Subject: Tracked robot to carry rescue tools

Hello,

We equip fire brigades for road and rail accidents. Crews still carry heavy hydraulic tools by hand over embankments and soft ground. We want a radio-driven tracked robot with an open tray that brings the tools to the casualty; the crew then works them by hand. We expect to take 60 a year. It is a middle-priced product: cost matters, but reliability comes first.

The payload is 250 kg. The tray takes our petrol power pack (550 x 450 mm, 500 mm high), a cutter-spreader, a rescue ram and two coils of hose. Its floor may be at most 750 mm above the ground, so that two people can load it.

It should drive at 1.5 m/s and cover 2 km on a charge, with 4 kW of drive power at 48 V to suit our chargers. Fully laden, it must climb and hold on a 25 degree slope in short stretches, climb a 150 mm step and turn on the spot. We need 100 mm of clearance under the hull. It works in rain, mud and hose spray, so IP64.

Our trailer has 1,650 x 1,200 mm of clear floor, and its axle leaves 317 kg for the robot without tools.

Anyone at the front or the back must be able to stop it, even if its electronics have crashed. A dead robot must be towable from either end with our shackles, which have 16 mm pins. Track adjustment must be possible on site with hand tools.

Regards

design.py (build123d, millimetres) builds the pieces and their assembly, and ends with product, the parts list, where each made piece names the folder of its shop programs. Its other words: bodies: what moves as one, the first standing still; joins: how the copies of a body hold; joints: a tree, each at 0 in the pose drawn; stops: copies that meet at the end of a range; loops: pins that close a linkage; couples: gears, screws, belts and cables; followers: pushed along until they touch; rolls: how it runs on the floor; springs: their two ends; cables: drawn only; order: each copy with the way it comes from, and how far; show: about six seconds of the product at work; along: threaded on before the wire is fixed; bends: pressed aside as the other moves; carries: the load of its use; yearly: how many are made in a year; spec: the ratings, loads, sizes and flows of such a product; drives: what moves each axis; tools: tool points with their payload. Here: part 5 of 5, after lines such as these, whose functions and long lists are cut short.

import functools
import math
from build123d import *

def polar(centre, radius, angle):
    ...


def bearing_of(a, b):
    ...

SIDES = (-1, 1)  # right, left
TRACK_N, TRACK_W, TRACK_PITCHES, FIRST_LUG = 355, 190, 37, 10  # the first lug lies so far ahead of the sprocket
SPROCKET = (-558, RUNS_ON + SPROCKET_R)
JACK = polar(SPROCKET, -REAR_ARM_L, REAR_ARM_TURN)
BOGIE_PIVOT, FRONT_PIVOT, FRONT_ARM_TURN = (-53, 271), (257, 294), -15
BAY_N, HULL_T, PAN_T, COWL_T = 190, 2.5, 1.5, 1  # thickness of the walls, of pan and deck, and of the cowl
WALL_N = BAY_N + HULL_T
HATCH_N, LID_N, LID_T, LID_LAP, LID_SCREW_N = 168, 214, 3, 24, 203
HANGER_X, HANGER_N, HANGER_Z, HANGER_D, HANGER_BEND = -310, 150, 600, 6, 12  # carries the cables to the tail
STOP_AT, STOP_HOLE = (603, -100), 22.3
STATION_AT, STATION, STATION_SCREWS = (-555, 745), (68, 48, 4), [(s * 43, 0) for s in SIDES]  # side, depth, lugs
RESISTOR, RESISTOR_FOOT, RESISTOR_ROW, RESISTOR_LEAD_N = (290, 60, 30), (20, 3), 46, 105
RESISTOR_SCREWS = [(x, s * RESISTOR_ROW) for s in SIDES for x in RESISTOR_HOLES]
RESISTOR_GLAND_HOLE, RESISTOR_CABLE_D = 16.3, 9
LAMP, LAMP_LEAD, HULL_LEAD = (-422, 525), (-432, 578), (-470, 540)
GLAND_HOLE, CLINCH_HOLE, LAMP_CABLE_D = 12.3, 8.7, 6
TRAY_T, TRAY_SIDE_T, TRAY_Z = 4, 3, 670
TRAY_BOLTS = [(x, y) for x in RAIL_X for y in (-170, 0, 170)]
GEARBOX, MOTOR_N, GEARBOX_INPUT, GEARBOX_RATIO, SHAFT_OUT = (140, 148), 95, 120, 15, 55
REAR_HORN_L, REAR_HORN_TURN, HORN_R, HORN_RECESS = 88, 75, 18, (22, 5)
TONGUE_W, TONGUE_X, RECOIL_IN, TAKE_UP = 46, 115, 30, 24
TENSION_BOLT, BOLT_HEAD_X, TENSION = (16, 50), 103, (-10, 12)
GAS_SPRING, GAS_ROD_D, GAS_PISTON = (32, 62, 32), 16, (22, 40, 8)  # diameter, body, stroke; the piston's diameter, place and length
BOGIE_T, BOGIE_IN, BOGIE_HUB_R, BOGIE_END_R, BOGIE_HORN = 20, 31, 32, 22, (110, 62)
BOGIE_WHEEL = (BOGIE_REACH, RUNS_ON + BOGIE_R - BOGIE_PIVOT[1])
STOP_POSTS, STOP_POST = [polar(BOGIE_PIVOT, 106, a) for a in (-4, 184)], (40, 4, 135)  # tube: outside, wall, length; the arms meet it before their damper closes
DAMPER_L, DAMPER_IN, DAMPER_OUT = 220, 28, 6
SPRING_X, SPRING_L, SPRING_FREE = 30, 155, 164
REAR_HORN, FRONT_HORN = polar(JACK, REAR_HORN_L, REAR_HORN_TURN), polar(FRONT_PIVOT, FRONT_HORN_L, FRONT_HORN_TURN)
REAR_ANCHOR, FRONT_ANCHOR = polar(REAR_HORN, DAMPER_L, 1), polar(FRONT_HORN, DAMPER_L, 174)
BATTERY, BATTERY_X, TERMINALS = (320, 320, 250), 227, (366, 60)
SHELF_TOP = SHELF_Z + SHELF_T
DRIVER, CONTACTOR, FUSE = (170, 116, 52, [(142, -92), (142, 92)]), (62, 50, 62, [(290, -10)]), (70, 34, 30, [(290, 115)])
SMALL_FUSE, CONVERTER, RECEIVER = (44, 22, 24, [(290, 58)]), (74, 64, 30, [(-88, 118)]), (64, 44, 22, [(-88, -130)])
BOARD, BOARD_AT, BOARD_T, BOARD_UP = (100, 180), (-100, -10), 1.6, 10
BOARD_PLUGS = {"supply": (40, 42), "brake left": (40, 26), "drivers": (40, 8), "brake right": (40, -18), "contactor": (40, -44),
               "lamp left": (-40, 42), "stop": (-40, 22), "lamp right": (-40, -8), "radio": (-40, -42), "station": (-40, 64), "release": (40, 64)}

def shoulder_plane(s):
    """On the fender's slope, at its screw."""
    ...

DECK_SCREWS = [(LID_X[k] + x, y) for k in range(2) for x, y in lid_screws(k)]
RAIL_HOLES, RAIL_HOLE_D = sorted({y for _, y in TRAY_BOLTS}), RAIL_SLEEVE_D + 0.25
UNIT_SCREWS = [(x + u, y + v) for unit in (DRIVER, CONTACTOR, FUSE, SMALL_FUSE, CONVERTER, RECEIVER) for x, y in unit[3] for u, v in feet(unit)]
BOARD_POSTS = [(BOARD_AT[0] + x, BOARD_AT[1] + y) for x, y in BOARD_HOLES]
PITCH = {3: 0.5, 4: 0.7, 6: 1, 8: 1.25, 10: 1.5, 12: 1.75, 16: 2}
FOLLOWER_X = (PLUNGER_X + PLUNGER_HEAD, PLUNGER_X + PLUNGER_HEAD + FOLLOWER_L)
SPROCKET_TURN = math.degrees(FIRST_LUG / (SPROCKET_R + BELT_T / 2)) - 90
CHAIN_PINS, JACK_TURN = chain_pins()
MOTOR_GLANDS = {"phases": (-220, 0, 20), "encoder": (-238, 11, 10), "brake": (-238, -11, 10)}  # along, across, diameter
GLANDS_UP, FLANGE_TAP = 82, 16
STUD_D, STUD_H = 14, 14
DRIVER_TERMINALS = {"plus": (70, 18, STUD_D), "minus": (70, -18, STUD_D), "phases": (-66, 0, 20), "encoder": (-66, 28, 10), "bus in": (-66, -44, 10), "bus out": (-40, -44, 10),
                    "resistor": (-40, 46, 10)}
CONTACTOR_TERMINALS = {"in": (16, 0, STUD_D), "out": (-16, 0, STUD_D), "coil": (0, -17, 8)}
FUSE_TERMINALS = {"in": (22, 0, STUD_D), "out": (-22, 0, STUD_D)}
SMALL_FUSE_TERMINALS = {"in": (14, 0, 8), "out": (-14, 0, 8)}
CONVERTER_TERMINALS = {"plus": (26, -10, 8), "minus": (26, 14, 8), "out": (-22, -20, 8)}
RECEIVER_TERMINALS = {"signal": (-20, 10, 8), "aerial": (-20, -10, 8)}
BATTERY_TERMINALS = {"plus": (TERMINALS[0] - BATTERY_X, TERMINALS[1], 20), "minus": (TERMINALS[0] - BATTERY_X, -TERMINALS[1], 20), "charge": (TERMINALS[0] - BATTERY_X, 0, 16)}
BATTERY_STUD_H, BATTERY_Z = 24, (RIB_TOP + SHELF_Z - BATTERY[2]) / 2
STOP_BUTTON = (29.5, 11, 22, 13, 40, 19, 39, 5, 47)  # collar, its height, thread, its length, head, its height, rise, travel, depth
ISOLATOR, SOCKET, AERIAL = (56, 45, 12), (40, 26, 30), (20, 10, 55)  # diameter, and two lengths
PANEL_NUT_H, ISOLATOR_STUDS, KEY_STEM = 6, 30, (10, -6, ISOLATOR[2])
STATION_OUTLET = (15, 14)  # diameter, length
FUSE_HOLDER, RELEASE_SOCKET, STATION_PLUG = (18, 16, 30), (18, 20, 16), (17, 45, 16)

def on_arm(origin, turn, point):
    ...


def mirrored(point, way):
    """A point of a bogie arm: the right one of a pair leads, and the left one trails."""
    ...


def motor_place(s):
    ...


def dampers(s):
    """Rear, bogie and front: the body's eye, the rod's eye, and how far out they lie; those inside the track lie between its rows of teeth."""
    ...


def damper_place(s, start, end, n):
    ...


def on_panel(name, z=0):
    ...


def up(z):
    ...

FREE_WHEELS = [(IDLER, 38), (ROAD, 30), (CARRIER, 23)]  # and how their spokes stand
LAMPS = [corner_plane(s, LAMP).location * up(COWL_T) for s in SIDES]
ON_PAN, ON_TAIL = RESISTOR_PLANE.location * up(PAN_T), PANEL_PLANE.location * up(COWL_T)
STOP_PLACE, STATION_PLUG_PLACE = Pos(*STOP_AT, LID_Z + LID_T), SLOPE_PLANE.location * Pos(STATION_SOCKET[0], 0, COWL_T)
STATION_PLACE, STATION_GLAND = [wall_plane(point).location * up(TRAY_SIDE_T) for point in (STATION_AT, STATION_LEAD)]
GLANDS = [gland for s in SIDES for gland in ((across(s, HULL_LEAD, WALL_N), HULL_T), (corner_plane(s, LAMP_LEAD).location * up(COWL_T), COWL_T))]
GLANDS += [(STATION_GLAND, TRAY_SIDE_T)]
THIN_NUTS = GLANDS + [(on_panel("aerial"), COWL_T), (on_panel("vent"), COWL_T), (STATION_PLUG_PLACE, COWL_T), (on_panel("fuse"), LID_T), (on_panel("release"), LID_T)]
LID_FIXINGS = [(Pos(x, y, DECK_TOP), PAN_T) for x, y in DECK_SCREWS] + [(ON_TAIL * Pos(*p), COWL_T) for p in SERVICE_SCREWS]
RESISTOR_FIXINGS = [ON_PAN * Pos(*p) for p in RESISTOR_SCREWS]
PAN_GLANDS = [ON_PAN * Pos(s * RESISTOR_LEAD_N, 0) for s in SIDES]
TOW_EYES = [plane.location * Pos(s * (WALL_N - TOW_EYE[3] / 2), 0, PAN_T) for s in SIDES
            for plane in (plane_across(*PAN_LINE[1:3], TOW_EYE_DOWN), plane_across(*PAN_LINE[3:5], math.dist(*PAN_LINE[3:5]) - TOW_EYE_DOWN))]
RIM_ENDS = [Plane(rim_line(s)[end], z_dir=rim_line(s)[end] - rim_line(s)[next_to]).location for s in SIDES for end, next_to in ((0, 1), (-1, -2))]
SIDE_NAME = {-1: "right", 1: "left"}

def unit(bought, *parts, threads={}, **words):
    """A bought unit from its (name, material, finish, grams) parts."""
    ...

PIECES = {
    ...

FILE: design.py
    **unit("hydraulic return hose, 4 m", ("Return hose", "rubber", "#22322f rubber", 1400), prop=True),
}


# ---------------------------------------------------------------- Product: bodies, joins and motion

# copies on each side; those of the right side come first
PER_SIDE = {"Reducer bolt": 4, "Bolt seal": 4, "Motor screw": 4, "Coupling key": 2, "Jack bearing inner": 2, "Jack bearing outer": 2, "Sprocket key": 2, "End washer": 5, "End screw": 5, "Rear bush": 2, "Arm post": 2,
            "Inner arm screw": 2, "Outer arm screw": 2, "Axle bearing inner": 2, "Axle bearing outer": 2, "Sprocket wheel": 2, "Wheel key": 2, "Sprocket wheel circlip": 2, "Cover standoff": 4,
            "Cover screw": 4, "Pin socket": 2, "Pin bolt": 2, "Pin nut": 2, "Bogie arm": 2, "Bogie hub": 2, "Bogie axle": 2, "Bogie wheel": 2, "Bogie circlip": 2, "Carrier post": 2,
            "Carrier screw": 2, "Front bush": 2, "Cheek plate": 2, "Cheek screw": 6, "Cheek nut": 6, "Wheel axle": 3, "Wheel hub": 3, "Idler disc": 2, "Road wheel disc": 2, "Carrier disc": 2,
            "Wheel washer": 6, "Wheel nut": 6, "Wheel bearing inner": 10, "Wheel bearing outer": 10, "Damper body": 3, "Damper rod": 3, "Damper seat": 3, "Damper spring": 2, "Short sleeve": 2,
            "Long sleeve": 2, "Damper washer": 4, "Long damper screw": 2, "Damper nut": 2, "Damper buffer": 3, "Side plate post": 2, "Side plate bolt": 2, "Side plate screw": 4,
            "Gland": 2, "Thin nut": 2, "Shelf nut": 2, "Rim plug": 2, "Post plug": 2, "Shoe spacer": 2, "Shoe washer": 2, "Shoe screw": 2, "Tow eye": 2,
            "Journal": 2, "Thrust ring": 2, "Rear seal": 2, "Front seal": 2, "Bogie seal": 4, "Grease nipple": 2, "Arm washer": 4, "Wheel spacer": 6, "Slide pad": 2, "Cheek liner": 2,
            "Clevis pin": 2, "Clevis circlip": 2}
DISCS, FREE_NAMES, DAMPER_NAMES = ("Idler disc", "Road wheel disc", "Carrier disc"), ("idler", "road wheel", "carrier roller"), ("rear damper", "bogie damper", "front damper")
BOGIES = ("leading bogie", "trailing bogie")


def of(s, name, *picks):
    """The copies of a piece on one side: all of them, or those picked."""
    count = PER_SIDE.get(name, 1)
    return [f"{name}-{(s > 0) * count + k + 1}" for k in picks or range(count)]


def one(s, name, pick=0):
    return of(s, name, pick)[0]


def each(s, *names):
    return [copy for name in names for copy in of(s, name)]


def first(name, count):
    return [f"{name}-{k + 1}" for k in range(count)]


def parts_of(word):
    return [f"{name}-{k + 1}" for name in PIECES if name.startswith(word) for k in range(1 + (name in ("Ram guard", "Pump hoop")))]


def named(s, name):
    return f"{SIDE_NAME[s]} {name}"


def spot(s, point, n=TRACK_N):
    return [point[0], s * n, point[1]]


def bearings(s, ring_name, wheel):
    """Of the idler, road wheel, carrier roller, leading or trailing bogie wheel."""
    return of(s, f"Wheel bearing {ring_name}", 2 * wheel, 2 * wheel + 1)


def damper_pin(s, k):
    """Sleeve, washer, screw and what holds it, of a damper's eye: rear anchor, rear horn, leading and trailing bogie horn."""
    screw = each(s, "Short damper screw", "Horn screw", "Long damper screw")[k]
    return [one(s, "Short sleeve" if k < 2 else "Long sleeve", k % 2), one(s, "Damper washer", k), screw] + [each(s, "Horn nut", "Damper nut")[k - 1]] * (k > 0)

def clevis(s, k):
    return [one(s, "Clevis pin", k), one(s, "Clevis circlip", k)]


def shaft_end(s, k):
    return [one(s, "End washer", k), one(s, "End screw", k)]


def side_bodies(s):
    """Chain shoe, spring seats and lamp are set once and held by their screws, and have no joint"""
    bodies = {
        "rotor": each(s, "Motor rotor", "Reducer input"),
        "jackshaft": each(s, "Jackshaft", "Reducer output", "Coupling", "Coupling key", "Coupling screw", "Jack bearing inner", "Seal sleeve", "Small sprocket") + of(s, "Sprocket key", 0) + shaft_end(s, 0),
        "rear arm": each(s, "Rear arm inner", "Rear arm outer", "Rear bush", "Inner arm screw", "Outer arm screw", "Axle bearing outer", "Axle bearing circlip", "Chain", "Cover back", "Cover standoff",
                         "Cover band", "Cover face", "Cover screw", "Arm post", "Chain shoe", "Shoe spacer", "Shoe washer", "Shoe screw", "Cover seal", "Thrust washer", "Rear seal",
                         "Journal seal", "Arm washer") + damper_pin(s, 1),
        "drive": each(s, "Drive axle", "Axle bearing inner", "Axle end circlip", "Sprocket wheel", "Wheel key", "Sprocket wheel circlip", "Axle spacer", "Large sprocket") + of(s, "Sprocket key", 1) + shaft_end(s, 1),
        "front arm": each(s, "Front arm", "Front bush", "Front seal", "Cheek plate", "Cheek liner", "Slide pad", "Cheek screw", "Cheek nut", "Tension lock nut") + clevis(s, 1),
        "tension bolt": each(s, "Tension bolt"),  # it turns in its lock nut, which a second spanner holds
        "gas spring": each(s, "Gas spring body"),
        "gas spring rod": each(s, "Gas spring rod", "Spring plunger"),
        "tensioner": each(s, "Fork", "Stop pin") + of(s, "Wheel hub", 0, 1) + bearings(s, "outer", 0) + bearings(s, "outer", 1)}
    for k, bogie in enumerate(BOGIES):
        bodies[bogie] = ([one(s, name, k) for name in ("Bogie arm", "Bogie hub", "Grease nipple", "Bogie axle", "Bogie circlip")] + of(s, "Bogie seal", 2 * k, 2 * k + 1)
                         + bearings(s, "inner", 3 + k) + shaft_end(s, 3 + k) + damper_pin(s, 2 + k))
        bodies[f"{bogie} wheel"] = of(s, "Bogie wheel", k) + bearings(s, "outer", 3 + k)
    for k, (wheel, damper) in enumerate(zip(FREE_NAMES, DAMPER_NAMES)):
        bodies[wheel] = of(s, "Wheel axle", k) + of(s, DISCS[k]) + bearings(s, "inner", k) + [copy for name in ("Wheel spacer", "Wheel washer", "Wheel nut") for copy in of(s, name, 2 * k, 2 * k + 1)]
        bodies[damper] = of(s, "Damper body", k) + of(s, "Damper seat", k)
        bodies[f"{damper} rod"] = of(s, "Damper rod", k) + of(s, "Damper buffer", k)
    return {named(s, name): copies for name, copies in bodies.items()}


def swing(pivot, horn, anchor, stroke):
    """How far an arm turns, counter-clockwise from the right, when its damper lengthens by stroke."""
    a, b = math.dist(pivot, horn), math.dist(pivot, anchor)
    now = bearing_of(pivot, horn) - bearing_of(pivot, anchor)
    return round(math.copysign(math.degrees(math.acos((a * a + b * b - (DAMPER_L + stroke) ** 2) / (2 * a * b))), now) - now, 2)


def bogie_swing(end, radius, way):
    """How far the leading bogie arm turns before one of its flanks meets the stop post."""
    flank = bearing_of((0, 0), end) + way * math.degrees(math.acos((BOGIE_HUB_R - radius) / math.hypot(*end)))
    post = bearing_of(BOGIE_PIVOT, STOP_POSTS[0]) + way * math.degrees(math.acos((BOGIE_HUB_R + STOP_POST[0] / 2) / math.dist(BOGIE_PIVOT, STOP_POSTS[0])))
    return round(post - flank, 2)


REAR_SWING = [-swing(JACK, REAR_HORN, REAR_ANCHOR, stroke) for stroke in (DAMPER_OUT, -DAMPER_IN)]
FRONT_SWING = [swing(FRONT_PIVOT, FRONT_HORN, FRONT_ANCHOR, stroke) for stroke in (DAMPER_OUT, -DAMPER_IN)]
BOGIE_SWING = [bogie_swing(BOGIE_HORN, HORN_R, -1), bogie_swing(BOGIE_WHEEL, BOGIE_END_R, 1)]
FORWARD, BACKWARD = [0, 1, 0], [0, -1, 0]  # axes of a turn; on each arm a positive turn lifts the wheel
BOLT_LEAD = PITCH[TENSION_BOLT[0]] / 360


def heading(angle):
    x, z = polar((0, 0), 1, angle)
    return [x, 0, z]


def side_joints(s):
    def joint(name, on, at, axis=FORWARD, kind="hinge", **words):
        return {"name": named(s, name), "type": kind, "on": on if on == "hull" else named(s, on), "moves": named(s, name), "at": at, "axis": axis, **words}
    bolt = spot(s, on_arm(FRONT_PIVOT, FRONT_ARM_TURN, (BOLT_HEAD_X, 0)))
    joints = [joint("rear arm", "hull", spot(s, JACK), range=REAR_SWING), joint("drive", "rear arm", spot(s, SPROCKET)),
              joint("jackshaft", "hull", spot(s, JACK)), joint("rotor", "hull", spot(s, (JACK[0] + GEARBOX_INPUT, JACK[1]), MOTOR_N), [1, 0, 0]),
              joint("front arm", "hull", spot(s, FRONT_PIVOT), BACKWARD, range=FRONT_SWING),
              joint("tension bolt", "front arm", bolt, heading(FRONT_ARM_TURN), "screw", pitch=PITCH[TENSION_BOLT[0]], range=[x / BOLT_LEAD for x in TENSION]),
              joint("tensioner", "front arm", bolt, heading(FRONT_ARM_TURN), "slide", range=[-RECOIL_IN, TAKE_UP], holds_by="load"),
              joint("gas spring", "tensioner", bolt, heading(FRONT_ARM_TURN), "slide", range=[TENSION[0] - TAKE_UP, GAS_SPRING[2]]),
              joint("gas spring rod", "gas spring", bolt, heading(FRONT_ARM_TURN), "slide", range=[-GAS_SPRING[2], 0])]
    joints += [joint(name, on, spot(s, wheel)) for name, on, (wheel, _) in zip(FREE_NAMES, ("tensioner", "tensioner", "hull"), FREE_WHEELS)]
    for bogie, way in zip(BOGIES, SIDES):
        joints += [joint(bogie, "hull", spot(s, BOGIE_PIVOT), [0, way, 0], range=BOGIE_SWING, holds_by="load"), joint(f"{bogie} wheel", bogie, spot(s, mirrored(BOGIE_WHEEL, way)))]
    for name, on, (start, end, n) in zip(DAMPER_NAMES, ("hull", BOGIES[1], "hull"), dampers(s)):
        joints += [joint(name, on, spot(s, start, n)), joint(f"{name} rod", name, spot(s, end, n), heading(bearing_of(start, end)), "slide", range=[-DAMPER_IN, DAMPER_OUT])]
    return joints


def side_stops(s):
    stop = lambda name, at, *between: {"joint": named(s, name), "at": at, "between": list(between)}
    return ([stop(arm, at, one(s, "Damper rod", k), one(s, "Damper body", k)) for arm, k, ends in (("rear arm", 0, REAR_SWING), ("front arm", 2, FRONT_SWING)) for at in ends]
            + [stop(bogie, at, one(s, "Bogie arm", k), one(s, "Long stop post" if SIDES[k] == s else "Stop post")) for k, bogie in enumerate(BOGIES) for at in BOGIE_SWING]
            + [stop("tensioner", at, one(s, "Stop pin"), one(s, "Cheek plate")) for at in (-RECOIL_IN, TAKE_UP)])


def side_couples(s):
    couple = lambda follows, drive, *between, **words: {"follows": named(s, follows), "drive": named(s, drive), "between": list(between), **words}
    wheels = [(name, one(s, disc)) for name, disc in zip(FREE_NAMES, DISCS)] + [(f"{bogie} wheel", one(s, "Bogie wheel", k)) for k, bogie in enumerate(BOGIES)]
    return ([couple("jackshaft", "drive", one(s, "Small sprocket"), one(s, "Large sprocket"), belt=one(s, "Chain")),
             couple("rotor", "jackshaft", one(s, "Reducer input"), one(s, "Reducer output"), ratio=s * GEARBOX_RATIO, unit=True)]
            + [couple(name, "drive", copy, one(s, "Sprocket wheel"), belt=one(s, "Track")) for name, copy in wheels])


def side_followers(s):
    """The gas spring stands on the tension bolt's head, and its rod pushes the plunger toward the floor of the fork's bore."""
    return [{"joint": named(s, "gas spring"), "between": each(s, "Gas spring body", "Tension bolt"), "toward": -1},
            {"joint": named(s, "gas spring rod"), "between": each(s, "Spring plunger", "Fork"), "toward": 1}]


def side_springs(s):
    spring = lambda copy, a, b, ends, n: {"copy": copy, "from": [named(s, a), spot(s, ends[0], n)], "to": [named(s, b), spot(s, ends[1], n)]}
    return ([spring(copy, name, f"{name} rod", [polar(start, x, bearing_of(start, end)) for x in (SPRING_X, SPRING_X + SPRING_L)], n)
             for copy, name, (start, end, n) in zip(each(s, "Rear spring", "Damper spring"), DAMPER_NAMES, dampers(s))]
            + [spring(one(s, "Follower spring"), "gas spring rod", "tensioner", [on_arm(FRONT_PIVOT, FRONT_ARM_TURN, (x, 0)) for x in FOLLOWER_X], TRACK_N)])


def side_loops(s):
    return [{"between": [named(s, f"{name} rod"), named(s, arm)], "at": spot(s, end, n), "axis": FORWARD}
            for name, arm, (_, end, n) in zip(DAMPER_NAMES, ("rear arm", BOGIES[0], "front arm"), dampers(s))]


def side_joins(s):
    """All welds are MIG: stitched on the cowl and tray, and tight all round the bay."""
    word = SIDE_NAME[s].capitalize()
    wall, frame, fender, tray_side = one(s, "Hull side"), f"{word} frame-1", f"{word} fender-1", f"{word} tray side-1"
    stubs = each(s, "Pin socket", "Stop post", "Long stop post", "Side plate post")
    welds = [(wall, other) for other in ["Hull pan-1", "Deck-1", "Tail-1", *first("Bulkhead", 3), frame, *stubs, *each(s, "Drive mount", "Frame end", "Frame tower", "Damper lug", "Carrier post", "Post foot")]]
    welds += [(wall, rib) for rib in first("Belly rib", 2)] + [(one(s, "Battery cleat"), rib) for rib in first("Belly rib", 2)] + [(eye, "Hull pan-1") for eye in of(s, "Tow eye")]
    welds += [(frame, other) for other in stubs + each(s, "Frame end", "Frame tower", "Damper lug")] + [(one(s, "Frame tower"), other) for other in each(s, "Carrier post", "Damper lug")]
    welds += [(one(s, "Drive mount"), other) for other in each(s, "Drive tube", "Frame end") + ["Bulkhead-3"]]
    welds += [(one(s, "Belly rib"), "Hull pan-1"), (fender, "Deck-1"), (fender, "Tail-1"), (fender, "Nose-1"), (one(s, "Cover band"), one(s, "Cover face")),
              (tray_side, "Tray floor-1"), (f"{word} rim-1", tray_side), (one(s, "Tray rail"), "Tray floor-1"), (one(s, "Tray stiffener"), "Tray floor-1")]
    # bushes, seal, spring pin and plugs are oversize as sold, and drawn as fitted
    presses = list(zip(of(s, "Rear bush"), each(s, "Rear arm inner", "Rear arm outer"))) + [(bush, one(s, "Front arm")) for bush in of(s, "Front bush")]
    presses += [(one(s, "Stop pin"), one(s, "Fork")), (one(s, "Shaft seal"), one(s, "Drive tube")), (one(s, "Axle bearing outer"), one(s, "Rear arm inner"))]
    presses += [(nut, one(s, "Bulkhead")) for nut in of(s, "Shelf nut")] + list(zip(of(s, "Wheel hub"), each(s, "Fork", "Fork", "Carrier block")))
    presses += [(plug, f"{word} rim-1") for plug in of(s, "Rim plug")] + list(zip(of(s, "Post plug"), each(s, "Stop post", "Long stop post"))) + list(zip(of(s, "Clevis pin"), each(s, "Carrier block", "Front arm")))
    presses += [(ring, one(s, "Jackshaft")) for ring in of(s, "Jack bearing inner")] + [(ring, one(s, "Drive axle")) for ring in of(s, "Axle bearing inner")]
    presses += [(ring, one(s, "Wheel axle", k)) for k in range(3) for ring in bearings(s, "inner", k)]
    presses += list(zip(each(s, "Coupling key", "Sprocket key", "Wheel key"), each(s, "Reducer output", "Jackshaft", "Jackshaft", "Drive axle", "Drive axle", "Drive axle")))  # keys sit tight in P9 seats
    for k in range(2):
        presses += [(one(s, name, k), one(s, "Bogie arm", k)) for name in ("Bogie hub", "Bogie axle")] + [(ring, one(s, "Bogie wheel", k)) for ring in bearings(s, "outer", 3 + k)]
    # circlips are opened with pliers and spring into their grooves
    snaps = [(one(s, "Grommet"), "Shelf-1"), (one(s, "Jack circlip"), one(s, "Drive tube")), (one(s, "Rear arm circlip"), one(s, "Drive tube")), (one(s, "Axle bearing circlip"), one(s, "Rear arm outer"))]
    snaps += [(clip, one(s, "Drive axle")) for clip in each(s, "Axle end circlip", "Sprocket wheel circlip")] + list(zip(of(s, "Bogie circlip"), of(s, "Bogie axle")))
    snaps += [clevis(s, k) for k in range(2)]
    glues = [(journal, one(s, "Drive tube")) for journal in of(s, "Journal")] + [each(s, "Spring plunger", "Gas spring rod")]  # retaining compound, which lets go when it is warmed
    return [[a, b, how] for pairs, how in ((welds, "weld"), (presses, "press"), (snaps, "snap"), (glues, "glue")) for a, b in pairs]


LID_NUTS = first("Lid nut", len(LID_FIXINGS))
DECK_NUTS, TAIL_NUTS, PAN_NUTS = first("Tray nut", len(TRAY_BOLTS)) + LID_NUTS[:len(DECK_SCREWS)], LID_NUTS[len(DECK_SCREWS):], first("Pan nut", len(RESISTOR_FIXINGS))
JOINS = ([[a, b, "weld"] for a, b in (("Deck-1", "Hull pan-1"), ("Tail-1", "Deck-1"), ("Tail-1", "Hull pan-1"), ("Nose-1", "Deck-1"), ("Front rim-1", "Tray floor-1"),
                                  ("Cable hanger-1", "Deck-1"), *[(bulkhead, "Hull pan-1") for bulkhead in first("Bulkhead", 3)])]
         + [[pad, on, "glue"] for pad, on in zip(first("Battery pad", 4), first("Belly rib", 2) + ["Shelf-1"] * 2)]  # self-adhesive
         + [[nut, sheet, "weld"] for nuts, sheet in ((DECK_NUTS, "Deck-1"), (TAIL_NUTS, "Tail-1"), (PAN_NUTS, "Hull pan-1")) for nut in nuts]
         + [[sleeve, f"Tray rail-{k // len(RAIL_HOLES) + 1}", "weld"] for k, sleeve in enumerate(first("Rail sleeve", len(TRAY_BOLTS)))]
         + [[copy, "Tray floor-1", "rests"] for copy in ("Cutter yoke-1", "Ram valve-1", "Pump hoop-1", "Pump hoop-2", "Pressure hose-1", "Return hose-1")])


# ---------------------------------------------------------------- Product: order of assembly

DOWNWARD, UPWARD = [0, 0, -1], [0, 0, 1]


def put(copies, way, travel):
    return {"put": [copies] if isinstance(copies, str) else copies, "from": list(way), "travel": travel}


def in_turn(copies, way, travel):
    return [put(copy, way, travel) for copy in copies]


def through_window(copy, place):
    """A nut inside the tail: off its thread, across to the service window."""
    off, behind = [Vector(axis_of(frame, -1)) for frame in (place, ON_TAIL)]
    across_bay = (ON_TAIL.position + behind * 60) - (place.position + off * 35)
    return {"put": [copy], "path": [list(off * 30), list(across_bay), list(behind * -120)]}


def start(*copies):
    return {"put": list(copies)}


def group(name, *steps):
    return {"group": name, "steps": list(steps)}


def axis_of(place, way=1):
    return [way * v for v in place.z_axis.direction]


def ball_bearing(s, name, k):
    return [one(s, f"{name} inner", k), one(s, f"{name} outer", k)]


def damper_steps(s, k):
    """The spring goes over the body's eye, and the seat is screwed up against it."""
    back = axis_of(damper_place(s, *dampers(s)[k]), -1)
    return group(named(s, DAMPER_NAMES[k]), start(*[one(s, f"Damper {part}", k) for part in ("body", "rod", "buffer")]),
                 put(each(s, "Rear spring", "Damper spring")[k], back, 210), put(one(s, "Damper seat", k), back, 70))


def axle_steps(s, k):
    """Hub and axle go in from the right, the axle with one bearing; the other is pressed on from the left."""
    name, rings = named(s, f"{FREE_NAMES[k]} axle"), [ball_bearing(s, "Wheel bearing", 2 * k + j) for j in range(2)]
    return [put(one(s, "Wheel hub", k), BACKWARD, 90), group(name, start(one(s, "Wheel axle", k)), put(rings[0], BACKWARD, 80)), put(f"@{name}", BACKWARD, 180), put(rings[1], FORWARD, 80)]


def disc_steps(s, k, way):
    """The right (way -1) or left (1) disc of a wheel."""
    end = 2 * k + (way > 0)
    return in_turn([one(s, "Wheel spacer", end), one(s, DISCS[k], end % 2), one(s, "Wheel washer", end), one(s, "Wheel nut", end)], [0, way, 0], 60)


def weld_steps():
    """Each wall is welded flat on the table, under a jig plate that holds the outer ends of its tube, sockets and posts."""
    steps = [start("Hull pan-1"), put(PAN_NUTS, axis_of(ON_PAN, -1), 20), put(first("Belly rib", 2) + ["Bulkhead-3"], UPWARD, 560), put(first("Battery cleat", 2), UPWARD, 560),
             *[put(eye, axis_of(place), 20) for eye, place in zip(first("Tow eye", len(TOW_EYES)), TOW_EYES)]]
    for s in SIDES:
        name = f"bulkhead {one(s, 'Bulkhead')[-1]}"
        steps += [group(name, start(one(s, "Bulkhead")), put(of(s, "Shelf nut"), DOWNWARD, 20)), put(f"@{name}", UPWARD, 560)]
    for s in SIDES:
        out, name = [0, s, 0], named(s, "mount")
        steps += [group(name, start(one(s, "Drive mount")), put(one(s, "Drive tube"), out, 20)),
                  group(named(s, "wall"), start(one(s, "Hull side")), *in_turn([f"@{name}", one(s, "Frame end")], out, 40),
                        put(each(s, "Pin socket", "Post foot", "Long stop post", "Side plate post", "Carrier post"), out, 20), put(of(s, "Stop post"), out, 20),
                        put(f"{SIDE_NAME[s].capitalize()} frame-1", out, 290), put(one(s, "Frame tower"), out, 150), put(one(s, "Damper lug"), out, 50)),
                  put("@" + named(s, "wall"), out, 40)]
    steps += [group("deck", start("Deck-1"), put(DECK_NUTS + ["Cable hanger-1"], DOWNWARD, 20)), put("@deck", UPWARD, 40),
              group("tail", start("Tail-1"), put(TAIL_NUTS, axis_of(ON_TAIL, -1), 20)), put("@tail", [-1, 0, 0.4], 60), put("Nose-1", [1, 0, 0.2], 60)]
    return steps + [put(f"{SIDE_NAME[s].capitalize()} fender-1", [0, s, 0.3], 120) for s in SIDES]


def hull_steps(s):
    """After coating: the pivot pins, which come out again from outside, the glands and the brake resistor."""
    out = [0, s, 0]
    return [put(each(s, "Bogie pin", "Front pin", "Post plug"), out, 100), put(of(s, "Pin bolt"), UPWARD, 65), put(of(s, "Pin nut"), DOWNWARD, 20),
            put(one(s, "Gland", 0), out, 15), through_window(one(s, "Thin nut", 0), GLANDS[2 * (s > 0)][0]),
            put(one(s, "Gland", 1), axis_of(LAMPS[s > 0]), 15), put(one(s, "Thin nut", 1), axis_of(LAMPS[s > 0], -1), 12),
            put(each(s, "Brake resistor", "Resistor gland"), axis_of(ON_PAN), 40), through_window(one(s, "Resistor gland nut"), PAN_GLANDS[s > 0]),
            put(one(s, "Fender screw"), axis_of(shoulder_plane(s).location), 20), put(one(s, "Fender nut"), axis_of(shoulder_plane(s).location, -1), 16)]


def panel_steps():
    """The service panel is fitted out on the bench."""
    out, back, nuts = axis_of(ON_TAIL), axis_of(ON_TAIL, -1), first("Thin nut", len(THIN_NUTS))
    return [put(first("Resistor screw", len(RESISTOR_SCREWS)), axis_of(ON_PAN), 40), put(["Aerial-1", "Vent-1"], out, 40), put("Station plug-1", axis_of(STATION_PLUG_PLACE), 20),
            *[through_window(nuts[k], THIN_NUTS[k][0]) for k in range(len(GLANDS), len(nuts) - 2)],
            group("service panel", start("Service panel-1"), put(["Charge socket-1", "Converter fuse-1", "Release socket-1"], out, 40), put(["Charge socket nut-1", "Isolator body-1", *nuts[-2:]], back, 40),
                  put("Isolator nut-1", out, 30), put("Isolator key-1", out, 20)),
            put("Service gasket-1", out, 20), put(first("Lid spacer", len(LID_FIXINGS))[len(DECK_SCREWS):], out, 20), put("@service panel", out, 80),
            put(first("Lid washer", len(LID_FIXINGS))[len(DECK_SCREWS):], out, 20), put(first("Lid screw", len(LID_FIXINGS))[len(DECK_SCREWS):], out, 20)]


def drive_steps(s):
    out, back, name = [0, s, 0], [0, -s, 0], lambda word: named(s, word)
    return [
        group(name("drive unit"), start(*each(s, "Reducer case", "Reducer input", "Reducer output")), put(one(s, "Coupling key", 0), heading(JACK_TURN), 10),
              put(each(s, "Motor case", "Motor rotor", "Motor brake", "Motor encoder"), [1, 0, 0], 60), put(of(s, "Motor screw"), [1, 0, 0], 30)),
        {"put": ["@" + name("drive unit")], "path": [[0, -58 * s, 0], [0, 0, 185], [160, -40 * s, 0], [0, 0, 260]]}, put(of(s, "Bolt seal"), out, 10), put(of(s, "Reducer bolt"), out, 40),
        group(name("jackshaft"), start(one(s, "Jackshaft")), put(ball_bearing(s, "Jack bearing", 0), back, 160), put(ball_bearing(s, "Jack bearing", 1), out, 80),
              put(one(s, "Coupling key", 1), heading(JACK_TURN), 10), put(one(s, "Coupling"), back, 60), put(one(s, "Coupling screw"), heading(JACK_TURN + 180), 15)),
        put("@" + name("jackshaft"), out, 290), *in_turn(each(s, "Jack circlip", "Seal sleeve", "Shaft seal"), out, 70),
        group(name("drive axle"), start(one(s, "Drive axle")), put(of(s, "Wheel key"), heading(SPROCKET_TURN), 12),
              *in_turn([one(s, "Sprocket wheel", 0), one(s, "Sprocket wheel circlip", 0), ball_bearing(s, "Axle bearing", 0), one(s, "Axle end circlip")], back, 100)),
        damper_steps(s, 0),
        group(name("inner plate"), start(one(s, "Rear arm inner")), *in_turn([one(s, "Rear bush", 0), one(s, "Rear seal", 0)], back, 30), put(each(s, "Arm post", "Horn screw"), out, 60),
              put(of(s, "Arm washer", 0, 1), back, 20), put(of(s, "Inner arm screw"), back, 50),
              *in_turn([one(s, "Short sleeve", 1), "@" + name("rear damper"), one(s, "Damper washer", 1), one(s, "Horn nut")], back, 50)),
        put(damper_pin(s, 0)[0], out, 20), *in_turn([one(s, "Thrust ring", 0), one(s, "Journal", 0), "@" + name("inner plate")], out, 310), *in_turn(damper_pin(s, 0)[1:], out, 70),
        *in_turn([one(s, "Thrust washer"), one(s, "Rear seal", 1), one(s, "Thrust ring", 1), one(s, "Rear arm circlip"), one(s, "Journal", 1)], out, 270), put("@" + name("drive axle"), out, 300)]


def gear_steps(s):
    out, back, name = [0, s, 0], [0, -s, 0], lambda word: named(s, word)
    ahead, astern = heading(FRONT_ARM_TURN), heading(FRONT_ARM_TURN + 180)
    steps = []
    for k, way in enumerate(SIDES):
        inner, outer = [0, -way, 0], [0, way, 0]
        steps += [group(name(f"{BOGIES[k]} wheel"), start(one(s, "Bogie wheel", k)), put(ball_bearing(s, "Wheel bearing", 6 + 2 * k), outer, 30), put(ball_bearing(s, "Wheel bearing", 7 + 2 * k), inner, 30)),
                  group(name(BOGIES[k]), start(one(s, "Bogie arm", k)), put([one(s, "Bogie hub", k), one(s, "Bogie axle", k)], inner, 30), *in_turn(shaft_end(s, 3 + k), outer, 30),
                        put(one(s, "Bogie seal", 2 * k), inner, 10), put(one(s, "Bogie seal", 2 * k + 1), outer, 10), put(one(s, "Grease nipple", k), DOWNWARD, 10),
                        *in_turn(["@" + name(f"{BOGIES[k]} wheel"), one(s, "Bogie circlip", k)], inner, 70))]
    leading, trailing = damper_pin(s, 2), damper_pin(s, 3)
    steps += [damper_steps(s, 1), damper_steps(s, 2),
              group(name("bogie"), start("@" + name(BOGIES[0])), put(leading[2], BACKWARD, 90), *in_turn([leading[0], "@" + name("bogie damper")], FORWARD, 70), *in_turn(leading[1::2], FORWARD, 30),
                    put(trailing[0], FORWARD, 30), put("@" + name(BOGIES[1]), FORWARD, 70), put(trailing[2], FORWARD, 90), *in_turn(trailing[1::2], BACKWARD, 30)),
              put("@" + name("bogie"), out, 250), *in_turn(shaft_end(s, 2), out, 30),
              group(name("carrier"), start(one(s, "Carrier block")), *axle_steps(s, 2), *disc_steps(s, 2, -s)),
              {"put": ["@" + name("carrier")], "path": [[0, 0, 30], [0, 280 * s, 0]]}, put(of(s, "Carrier screw"), out, 80),
              group(name("tension bolt"), start(one(s, "Tension bolt")), put(one(s, "Tension lock nut"), astern, 50)),
              group(name("fork"), start(one(s, "Fork")), put(one(s, "Stop pin"), BACKWARD, 60), *axle_steps(s, 0), *axle_steps(s, 1),
                    *in_turn([*each(s, "Follower spring", "Spring plunger"), each(s, "Gas spring body", "Gas spring rod")], astern, 170)),
              group(name("front arm"), start(one(s, "Front arm")), put("@" + name("tension bolt"), ahead, 170), put(of(s, "Slide pad"), BACKWARD, 60), put("@" + name("fork"), ahead, 110),
                    *[put(one(s, piece, k), way, 24) for k, way in enumerate((BACKWARD, FORWARD)) for piece in ("Front bush", "Front seal", "Cheek liner", "Cheek plate")],
                    put(of(s, "Cheek screw"), BACKWARD, 80), put(of(s, "Cheek nut"), FORWARD, 20), *disc_steps(s, 0, -s), *disc_steps(s, 1, -s)),
              put("@" + name("front arm"), out, 280), *in_turn(each(s, "Side plate hub", "Hub screw"), out, 100),
              {"put": ["@" + name("front damper")], "path": [[6, 0, 25], [0, 0, 60]]}, put(of(s, "Clevis pin"), out, 60), put(of(s, "Clevis circlip"), back, 10)]
    return steps


def track_steps(s):
    """The endless track is pushed on from the side, with the tension bolt slack; the outer wheels and the rear arm's outer plate follow it."""
    out, name = [0, s, 0], named(s, "outer plate")
    return [put(one(s, "Track"), out, 270), *[step for k in range(len(DISCS)) for step in disc_steps(s, k, s)],
            *in_turn([one(s, "Sprocket wheel", 1), one(s, "Sprocket wheel circlip", 1)], out, 140),
            group(name, start(one(s, "Rear arm outer")), *in_turn([one(s, "Journal seal"), one(s, "Rear bush", 1)], out, 30)), put(f"@{name}", out, 80),
            put(of(s, "Arm washer", 2, 3), out, 20), put(of(s, "Outer arm screw"), out, 50), *in_turn([ball_bearing(s, "Axle bearing", 1), one(s, "Axle bearing circlip"), one(s, "Axle spacer")], out, 70)]


def finish_steps(s):
    """Chain, covers and lamp. The chain is closed with its connecting link, and greased."""
    out, name, lamp = [0, s, 0], lambda word: named(s, word), LAMPS[s > 0]
    return [put(one(s, "Cover back"), out, 60), {"put": of(s, "Cover seal"), "in_place": "wound"}, put(each(s, "Cover standoff", "Shoe spacer"), out, 20),
            put(one(s, "Chain shoe"), out, 50), put(of(s, "Shoe washer"), out, 20), put(of(s, "Shoe screw"), out, 40),
            put(one(s, "Sprocket key", 0), heading(JACK_TURN), 10), put(one(s, "Sprocket key", 1), heading(SPROCKET_TURN), 10), put(each(s, "Small sprocket", "Large sprocket"), out, 40),
            put(of(s, "End washer", 0, 1), out, 20), put(of(s, "End screw", 0, 1), out, 30), {"put": of(s, "Chain"), "in_place": "threaded"},
            put(f"{SIDE_NAME[s].capitalize()} side plate-1", out, 100), put(each(s, "Side plate bolt", "Side plate screw"), out, 30),
            group(name("chain cover"), start(one(s, "Cover face")), put(one(s, "Cover band"), [0, -s, 0], 20)), put("@" + name("chain cover"), out, 90), put(of(s, "Cover screw"), out, 20),
            put(each(s, "Lamp bracket", "Lamp body", "Lamp reflector"), axis_of(lamp), 30), put(one(s, "Lamp nut"), axis_of(lamp, -1), 18)]


def closing_steps():
    units = first("Driver", 2) + ["Contactor-1", "Fuse-1", "Charge fuse-1", "Converter-1", "Receiver-1"]
    return [put(first("Battery pad", 2), UPWARD, 540), put("Battery-1", UPWARD, 540),
            group("shelf", start("Shelf-1"), put(["Battery pad-3", "Battery pad-4"], DOWNWARD, 20), put(first("Grommet", 2), UPWARD, 20),
                  put(units + first("Board standoff", len(BOARD_POSTS)), UPWARD, 20), put(first("Unit screw", len(UNIT_SCREWS)), UPWARD, 20), put("Control board-1", UPWARD, 20),
                  put(first("Board screw", len(BOARD_POSTS)), UPWARD, 20)),
            put("@shelf", UPWARD, 260), put(first("Shelf screw", 4), UPWARD, 250),
            put(["Main gasket-1", "Front gasket-1"], UPWARD, 20), put(first("Lid spacer", len(DECK_SCREWS)), UPWARD, 20),
            group("front lid", start("Front lid-1"), put(["Stop button body-1", "Stop button head-1"], UPWARD, 30), *in_turn(["Stop button nut-1", "Stop button contacts-1"], DOWNWARD, 30)),
            put("Main lid-1", UPWARD, 20), put("@front lid", UPWARD, 60), put(first("Lid washer", len(DECK_SCREWS)), UPWARD, 20), put(first("Lid screw", len(DECK_SCREWS)), UPWARD, 20),
            group("tray", start("Tray floor-1"), put(first("Tray rail", 2), DOWNWARD, 40), put(first("Rail sleeve", len(TRAY_BOLTS)), DOWNWARD, 40), put(first("Tray stiffener", 2), DOWNWARD, 40),
                  put("Front rim-1", [1, 0, 1], 30),
                  *[put(f"{SIDE_NAME[s].capitalize()} {name}-1", [0, s, 0], 60) for s in SIDES for name in ("tray side", "rim")],
                  *[put(one(s, "Rim plug", k), axis_of(RIM_ENDS[2 * (s > 0) + k]), 20) for s in SIDES for k in range(2)],
                  put(["Stop station-1", "Stop station head-1"], axis_of(STATION_PLACE), 20), put(f"Gland-{len(GLANDS)}", axis_of(STATION_PLACE), 20),
                  put(f"Thin nut-{len(GLANDS)}", axis_of(STATION_PLACE, -1), 20), {"put": first("Station screw", 2), "path": [axis_of(STATION_PLACE, -30), [0, 0, 260]]},
                  put(first("Station nut", 2), axis_of(STATION_PLACE), 20)),
            put("@tray", UPWARD, 120), put(first("Tray screw", len(TRAY_BOLTS)), UPWARD, 60),
            put(parts_of("Pump"), UPWARD, 320), put(parts_of("Ram"), UPWARD, 320), put(parts_of("Cutter"), UPWARD, 560), put("Pressure hose-1", UPWARD, 620), put("Return hose-1", UPWARD, 620)]


def for_both(function):
    return [item for s in SIDES for item in function(s)]


ORDER = weld_steps() + for_both(hull_steps) + panel_steps() + for_both(drive_steps) + for_both(gear_steps) + for_both(track_steps) + for_both(finish_steps) + closing_steps()


# ---------------------------------------------------------------- Product: wiring

CABLE_BEND = 3.5  # diameters
MAIN_D, DRIVER_D, PHASES_D, TWIN_D, SIGNAL_D, WIRE_D = 10, 8, 12, 6, 5, 3.5  # 25 mm2, 16 mm2, 3 x 10 mm2, 2 x 1 mm2, screened pairs, 2.5 mm2
CHARGE_D = 5  # 6 mm2
PLUG_H, LAMP_INLET = 9, (31, 44)  # the inlet's distance from the lamp's axis and from the cowl


def lead(d, colour, *corners):
    """A cable that runs straight from corner to corner, and bends round each."""
    corners = [Vector(p) for p in corners]
    ways = [(b - a).normalized() for a, b in zip(corners, corners[1:])]
    through = [(corners[0], ways[0])]
    for corner, u, v in zip(corners[1:], ways, ways[1:]):
        back = CABLE_BEND * d * math.tan(math.radians(u.get_angle(v) / 2))
        through += [(corner - u * back, u), (corner + v * back, v)]
    return {"d": d, "finish": f"{colour} rubber", "through": [["hull", list(point), list(way)] for point, way in through + [(corners[-1], ways[-1])]]}


def terminal(unit, terminals, name, k=0, aside=0):
    (x, y), (u, v, _) = unit[3][k], terminals[name]
    return Vector(x + u, y + v + aside, SHELF_TOP + unit[2] + STUD_H)


def driver_pin(s, name):
    return terminal(DRIVER, DRIVER_TERMINALS, name, s > 0)


def contactor_pin(name, aside=0):
    return terminal(CONTACTOR, CONTACTOR_TERMINALS, name, aside=aside)


def battery_pin(name, aside=0, ahead=0):
    x, y, _ = BATTERY_TERMINALS[name]
    return Vector(BATTERY_X + x + ahead, y + aside, BATTERY_Z + BATTERY[2] + BATTERY_STUD_H)


def board_pin(name):
    return Vector(*BOARD_AT, SHELF_TOP + BOARD_UP + BOARD_T + PLUG_H) + Vector(BOARD_PLUGS[name])


def motor_pin(s, name):
    z, y, _ = MOTOR_GLANDS[name]
    return (motor_place(s) * Pos(GLANDS_UP, y, z)).position


def rise(pin, z):
    return [pin, Vector(pin.X, pin.Y, z)]


def arch(start, end, z, *via):
    """Up from one terminal, across at height z, and down on the other."""
    return [*rise(start, z), *[(x, y, z) for x, y in via], *rise(end, z)[::-1]]


def over_hanger(start, z, y, d, *via):
    """Up from a terminal, aft at height z, and over the hanger, to which the cable is tied."""
    top = HANGER_Z + (HANGER_D + d) / 2
    return [*rise(start, z), *[(u, v, z) for u, v in via], (HANGER_X + 130, y, z), (HANGER_X + 50, y, top), (HANGER_X - 40, y, top)]


def to_panel(d, colour, start, z, y, name, depth, aside=0, *via):
    """Over the hanger, and down to the back of a unit on the tail."""
    return lead(d, colour, *over_hanger(start, z, y, d, *via), *[(on_panel(name, -depth - more) * Pos(aside, 0)).position for more in (100, 0)])


def lamp_lead(s):
    """Out through the hull's gland, on through the fender's, and into the lamp."""
    (x, z), fender, lamp = HULL_LEAD, GLANDS[2 * (s > 0) + 1][0], LAMPS[s > 0]
    on = lambda place, height: (place * up(height)).position
    centre = on(lamp, LAMP_INLET[1])
    inlet = centre + (on(fender, LAMP_INLET[1]) - centre).normalized() * LAMP_INLET[0]
    return lead(LAMP_CABLE_D, "black", *over_hanger(board_pin(f"lamp {SIDE_NAME[s]}"), z, s * 50, LAMP_CABLE_D), (x, s * 50, z), (x, s * (WALL_N + 45), z),
                on(fender, -30), on(fender, LAMP_INLET[1]), inlet)


def resistor_lead(s):
    """From the driver's chopper over the hanger, down under the panel's cables, out through the pan's gland, and round into the resistor's end."""
    end, row, lane, high, wide = RESISTOR[0] / 2, RESISTOR_ROW + 18, s * 70, 58, 34
    corners = [(RESISTOR_LEAD_N, 0, -90), (RESISTOR_LEAD_N, 0, high), (end + wide, 0, high), (end + wide, row, 18), (end, row, 18)]
    return lead(RESISTOR_CABLE_D, "white", *over_hanger(driver_pin(s, "resistor"), 544, lane, RESISTOR_CABLE_D, (-30, lane)), (HANGER_X - 80, lane, 450),
                *[(ON_PAN * Pos(s * x, s * y, z)).position for x, y, z in corners])


def station_lead():
    """From the box down the tray's side, in through its gland, and down to the plug on the tail."""
    side, depth, _ = STATION
    outlet = [(STATION_PLACE * Pos(0, side / 2 + STATION_OUTLET[1] + more, depth / 2)).position for more in (0, 25)]
    return lead(TWIN_D, "yellow", *outlet, *[(STATION_GLAND * up(z)).position for z in (52, -22)], *[(STATION_PLUG_PLACE * up(STATION_PLUG[1] + more)).position for more in (48, 0)])


def drive_leads(s):
    return [lead(DRIVER_D, "red", *arch(contactor_pin("out", 4.2 * s), driver_pin(s, "plus"), 516)),
            lead(DRIVER_D, "black", *arch(battery_pin("minus", 5 * s), driver_pin(s, "minus"), 530 + 10 * (s > 0), *[(300, 30)] * (s > 0))),
            lead(PHASES_D, "orange", *arch(driver_pin(s, "phases"), motor_pin(s, "phases"), 530)),
            lead(TWIN_D, "green", *arch(driver_pin(s, "encoder"), motor_pin(s, "encoder"), 500)),
            lead(SIGNAL_D, "black", *arch(board_pin(f"brake {SIDE_NAME[s]}"), motor_pin(s, "brake"), 456, (45, s * 50))), lamp_lead(s), resistor_lead(s)]


FUSE_IN, FUSE_OUT = [terminal(FUSE, FUSE_TERMINALS, name) for name in FUSE_TERMINALS]
SMALL_IN, SMALL_OUT = [terminal(SMALL_FUSE, SMALL_FUSE_TERMINALS, name) for name in SMALL_FUSE_TERMINALS]
CONVERTER_PLUS, CONVERTER_MINUS, CONVERTER_OUT = [terminal(CONVERTER, CONVERTER_TERMINALS, name) for name in CONVERTER_TERMINALS]
RADIO_OUT, RADIO_AERIAL = [terminal(RECEIVER, RECEIVER_TERMINALS, name) for name in RECEIVER_TERMINALS]
ISOLATOR_BACK = LID_T + ISOLATOR[1] + STUD_H

CABLES = [lead(MAIN_D, "red", *arch(battery_pin("plus"), FUSE_IN, 492)),
          to_panel(MAIN_D, "red", FUSE_OUT, 596, -95, "isolator", ISOLATOR_BACK, ISOLATOR_STUDS / 2),
          to_panel(MAIN_D, "red", contactor_pin("in"), 582, -125, "isolator", ISOLATOR_BACK, -ISOLATOR_STUDS / 2),
          lead(WIRE_D, "red", *[(on_panel(name, -depth) * Pos(x, y)).position for name, depth, x, y in
                                (("isolator", ISOLATOR_BACK, -ISOLATOR_STUDS / 2, 6), ("isolator", 85, -ISOLATOR_STUDS / 2, 16), ("fuse", 85, -3, 16), ("fuse", FUSE_HOLDER[2], -3, 0))]),
          to_panel(WIRE_D, "red", CONVERTER_PLUS, 560, -28, "fuse", FUSE_HOLDER[2], 3),
          lead(WIRE_D, "black", *arch(battery_pin("minus", 0, 7), CONVERTER_MINUS, 568)),
          lead(TWIN_D, "grey", *arch(CONVERTER_OUT, board_pin("supply"), 480)),
          lead(SIGNAL_D, "grey", *arch(board_pin("contactor"), contactor_pin("coil"), 552)),
          lead(SIGNAL_D, "violet", *arch(board_pin("drivers"), driver_pin(-1, "bus in"), 508)),
          lead(SIGNAL_D, "violet", *arch(driver_pin(-1, "bus out"), driver_pin(1, "bus in"), 496)),
          lead(SIGNAL_D, "grey", *arch(RADIO_OUT, board_pin("radio"), 466)),
          to_panel(WIRE_D, "black", RADIO_AERIAL, 490, 130, "aerial", COWL_T + 12, 0, (-158, -110), (-158, 100)),
          lead(TWIN_D, "yellow", *rise(board_pin("stop"), 574), (*STOP_AT, 574), (STOP_PLACE * up(-STOP_BUTTON[-1])).position),
          lead(TWIN_D, "yellow", *over_hanger(board_pin("station"), 515, 116, TWIN_D), *[(STATION_PLUG_PLACE * up(-STATION_PLUG[2] - more)).position for more in (60, 0)]), station_lead(),
          to_panel(TWIN_D, "grey", board_pin("release"), 505, 22, "release", RELEASE_SOCKET[2]),
          lead(CHARGE_D, "red", *arch(battery_pin("charge", 4), SMALL_IN, 474)),
          to_panel(CHARGE_D, "red", SMALL_OUT, 612, 98, "socket", SOCKET[2], 6),
          to_panel(CHARGE_D, "black", battery_pin("charge", -4), 604, 84, "socket", SOCKET[2], -6),
          *for_both(drive_leads)]


# ---------------------------------------------------------------- Product

RATED_TORQUE, PEAK_TORQUE = 140, 280  # 6.4 N m x 15 x 22 / 13, less the losses; the drivers allow twice that


def travel(turn, seconds, arm=None, lift=0):
    arms = {name: lift * (name == arm) for name in ("front arm", "rear arm", *BOGIES)}
    return {"move": {named(s, name): value for s in SIDES for name, value in {"drive": turn, **arms}.items()}, "seconds": seconds, "steady": True}


product = {
    "name": "Tracked fire rescue robot",
    "yearly": 60,
    "pieces": PIECES,
    "bodies": {"hull": ["Hull pan-1"], **side_bodies(-1), **side_bodies(1), "stop button": ["Stop button head-1"], "stop station": ["Stop station head-1"], "isolator": ["Isolator key-1"]},
    "joins": JOINS + for_both(side_joins),
    "joints": [*for_both(side_joints),
               *[{"name": name, "type": "slide", "on": "hull", "moves": name, "at": list(place.position), "axis": axis_of(place, -1), "range": [0, STOP_BUTTON[7]]}
                 for name, place in (("stop button", STOP_PLACE), ("stop station", STATION_PLACE * up(STATION[1])))],
               {"name": "isolator", "type": "hinge", "on": "hull", "moves": "isolator", "at": list(on_panel("isolator").position), "axis": axis_of(on_panel("isolator")), "range": [0, 90]}],
    "stops": for_both(side_stops),
    "loops": for_both(side_loops),
    "couples": for_both(side_couples),
    "followers": for_both(side_followers),
    "springs": for_both(side_springs),
    "bends": [[one(s, "Damper buffer", k), one(s, "Damper body", k)] for s in SIDES for k in range(len(DAMPER_NAMES))],
    # the sprockets roll on the tracks, and the tracks on the floor
    "rolls": {"along": [1, 0, 0], "wheels": [[named(s, "drive"), one(s, "Sprocket wheel")] for s in SIDES], "driven_by": named(-1, "drive")},
    "drives": [{"joint": named(s, "drive"), "by": each(s, "Motor case", "Motor rotor"), "rated": RATED_TORQUE, "peak": PEAK_TORQUE, "speed": 709, "brake": True} for s in SIDES],
    "tools": [{"on": "Tray floor-1", "at": [0, 0, TRAY_Z], "payload_kg": 250}],
    "carries": [{"on": ["Tray floor-1"], "newtons": 2450}],
    # 48 V, 100 A, 200 A peak: battery, 150 A fuse, isolator on the tail and contactor on 25 mm2; from there to each driver, and back to the battery, on 16 mm2; all for 125 C
    # 48 V, 25 A: charging socket, on 6 mm2 and through a 30 A fuse at the battery, to its protection board, which lets no current back out to the socket
    # 57 V, 28 A each: above that bus voltage each driver's chopper switches its brake resistor on, white 2 x 2.5 + 2 x 0.5 mm2 silicone;
    #   the thin pair takes the resistor's thermostat to an input of that driver, and a hot resistor slows the robot
    # 24 V, 5 A: converter, fed from behind the isolator through the 8 A fuse on the service panel, to the board's J1, by the only JST NV plug
    # 5 V, 0.5 A and 3.3 V, 0.1 A: regulators on the board, for the receiver and the microcontroller
    # each motor, 50 A, 100 A peak: its own driver, orange 3 x 10 mm2; its encoder: the same driver, green screened cable; both pass the shelf's hole
    # drivers: CAN and enable from J8 to the right one and on to the left, violet; they report speed, current, voltage and heat
    # stop buttons: J2 and J10, yellow, four cores, in series on two channels; one feeds the contactor's coil (J3, 0.13 A) and both brakes (J4 and J5, 0.75 A each),
    #   the other the drivers' enable; the board compares both with the contactor's mirror contact (J3), and does not start if they disagree
    # brake release: 24 V from outside on the service panel's socket (J11) opens both brakes of a dead robot, so that it can be towed
    # lamps, 0.63 A each: J6 and J7, each behind its own resettable fuse, through the glands of hull and fender
    # receiver: J9, and its aerial on the tail
    "cables": CABLES,
    "order": ORDER,
    "show": [{"light": True, "seconds": 0.4}, travel(270, 1.4), travel(360, 0.5, "front arm", 3), travel(450, 0.5, "leading bogie", 4), travel(540, 0.5, "trailing bogie", 4),
             travel(630, 0.5, "rear arm", 3), travel(720, 0.5), travel(270, 2)],
    "spec": {"grams": 317000, "volts": 48, "watts": 4000, "ip": 64, "loads": [{"joint": named(-1, "drive"), "newton_metres": PEAK_TORQUE}]},
}
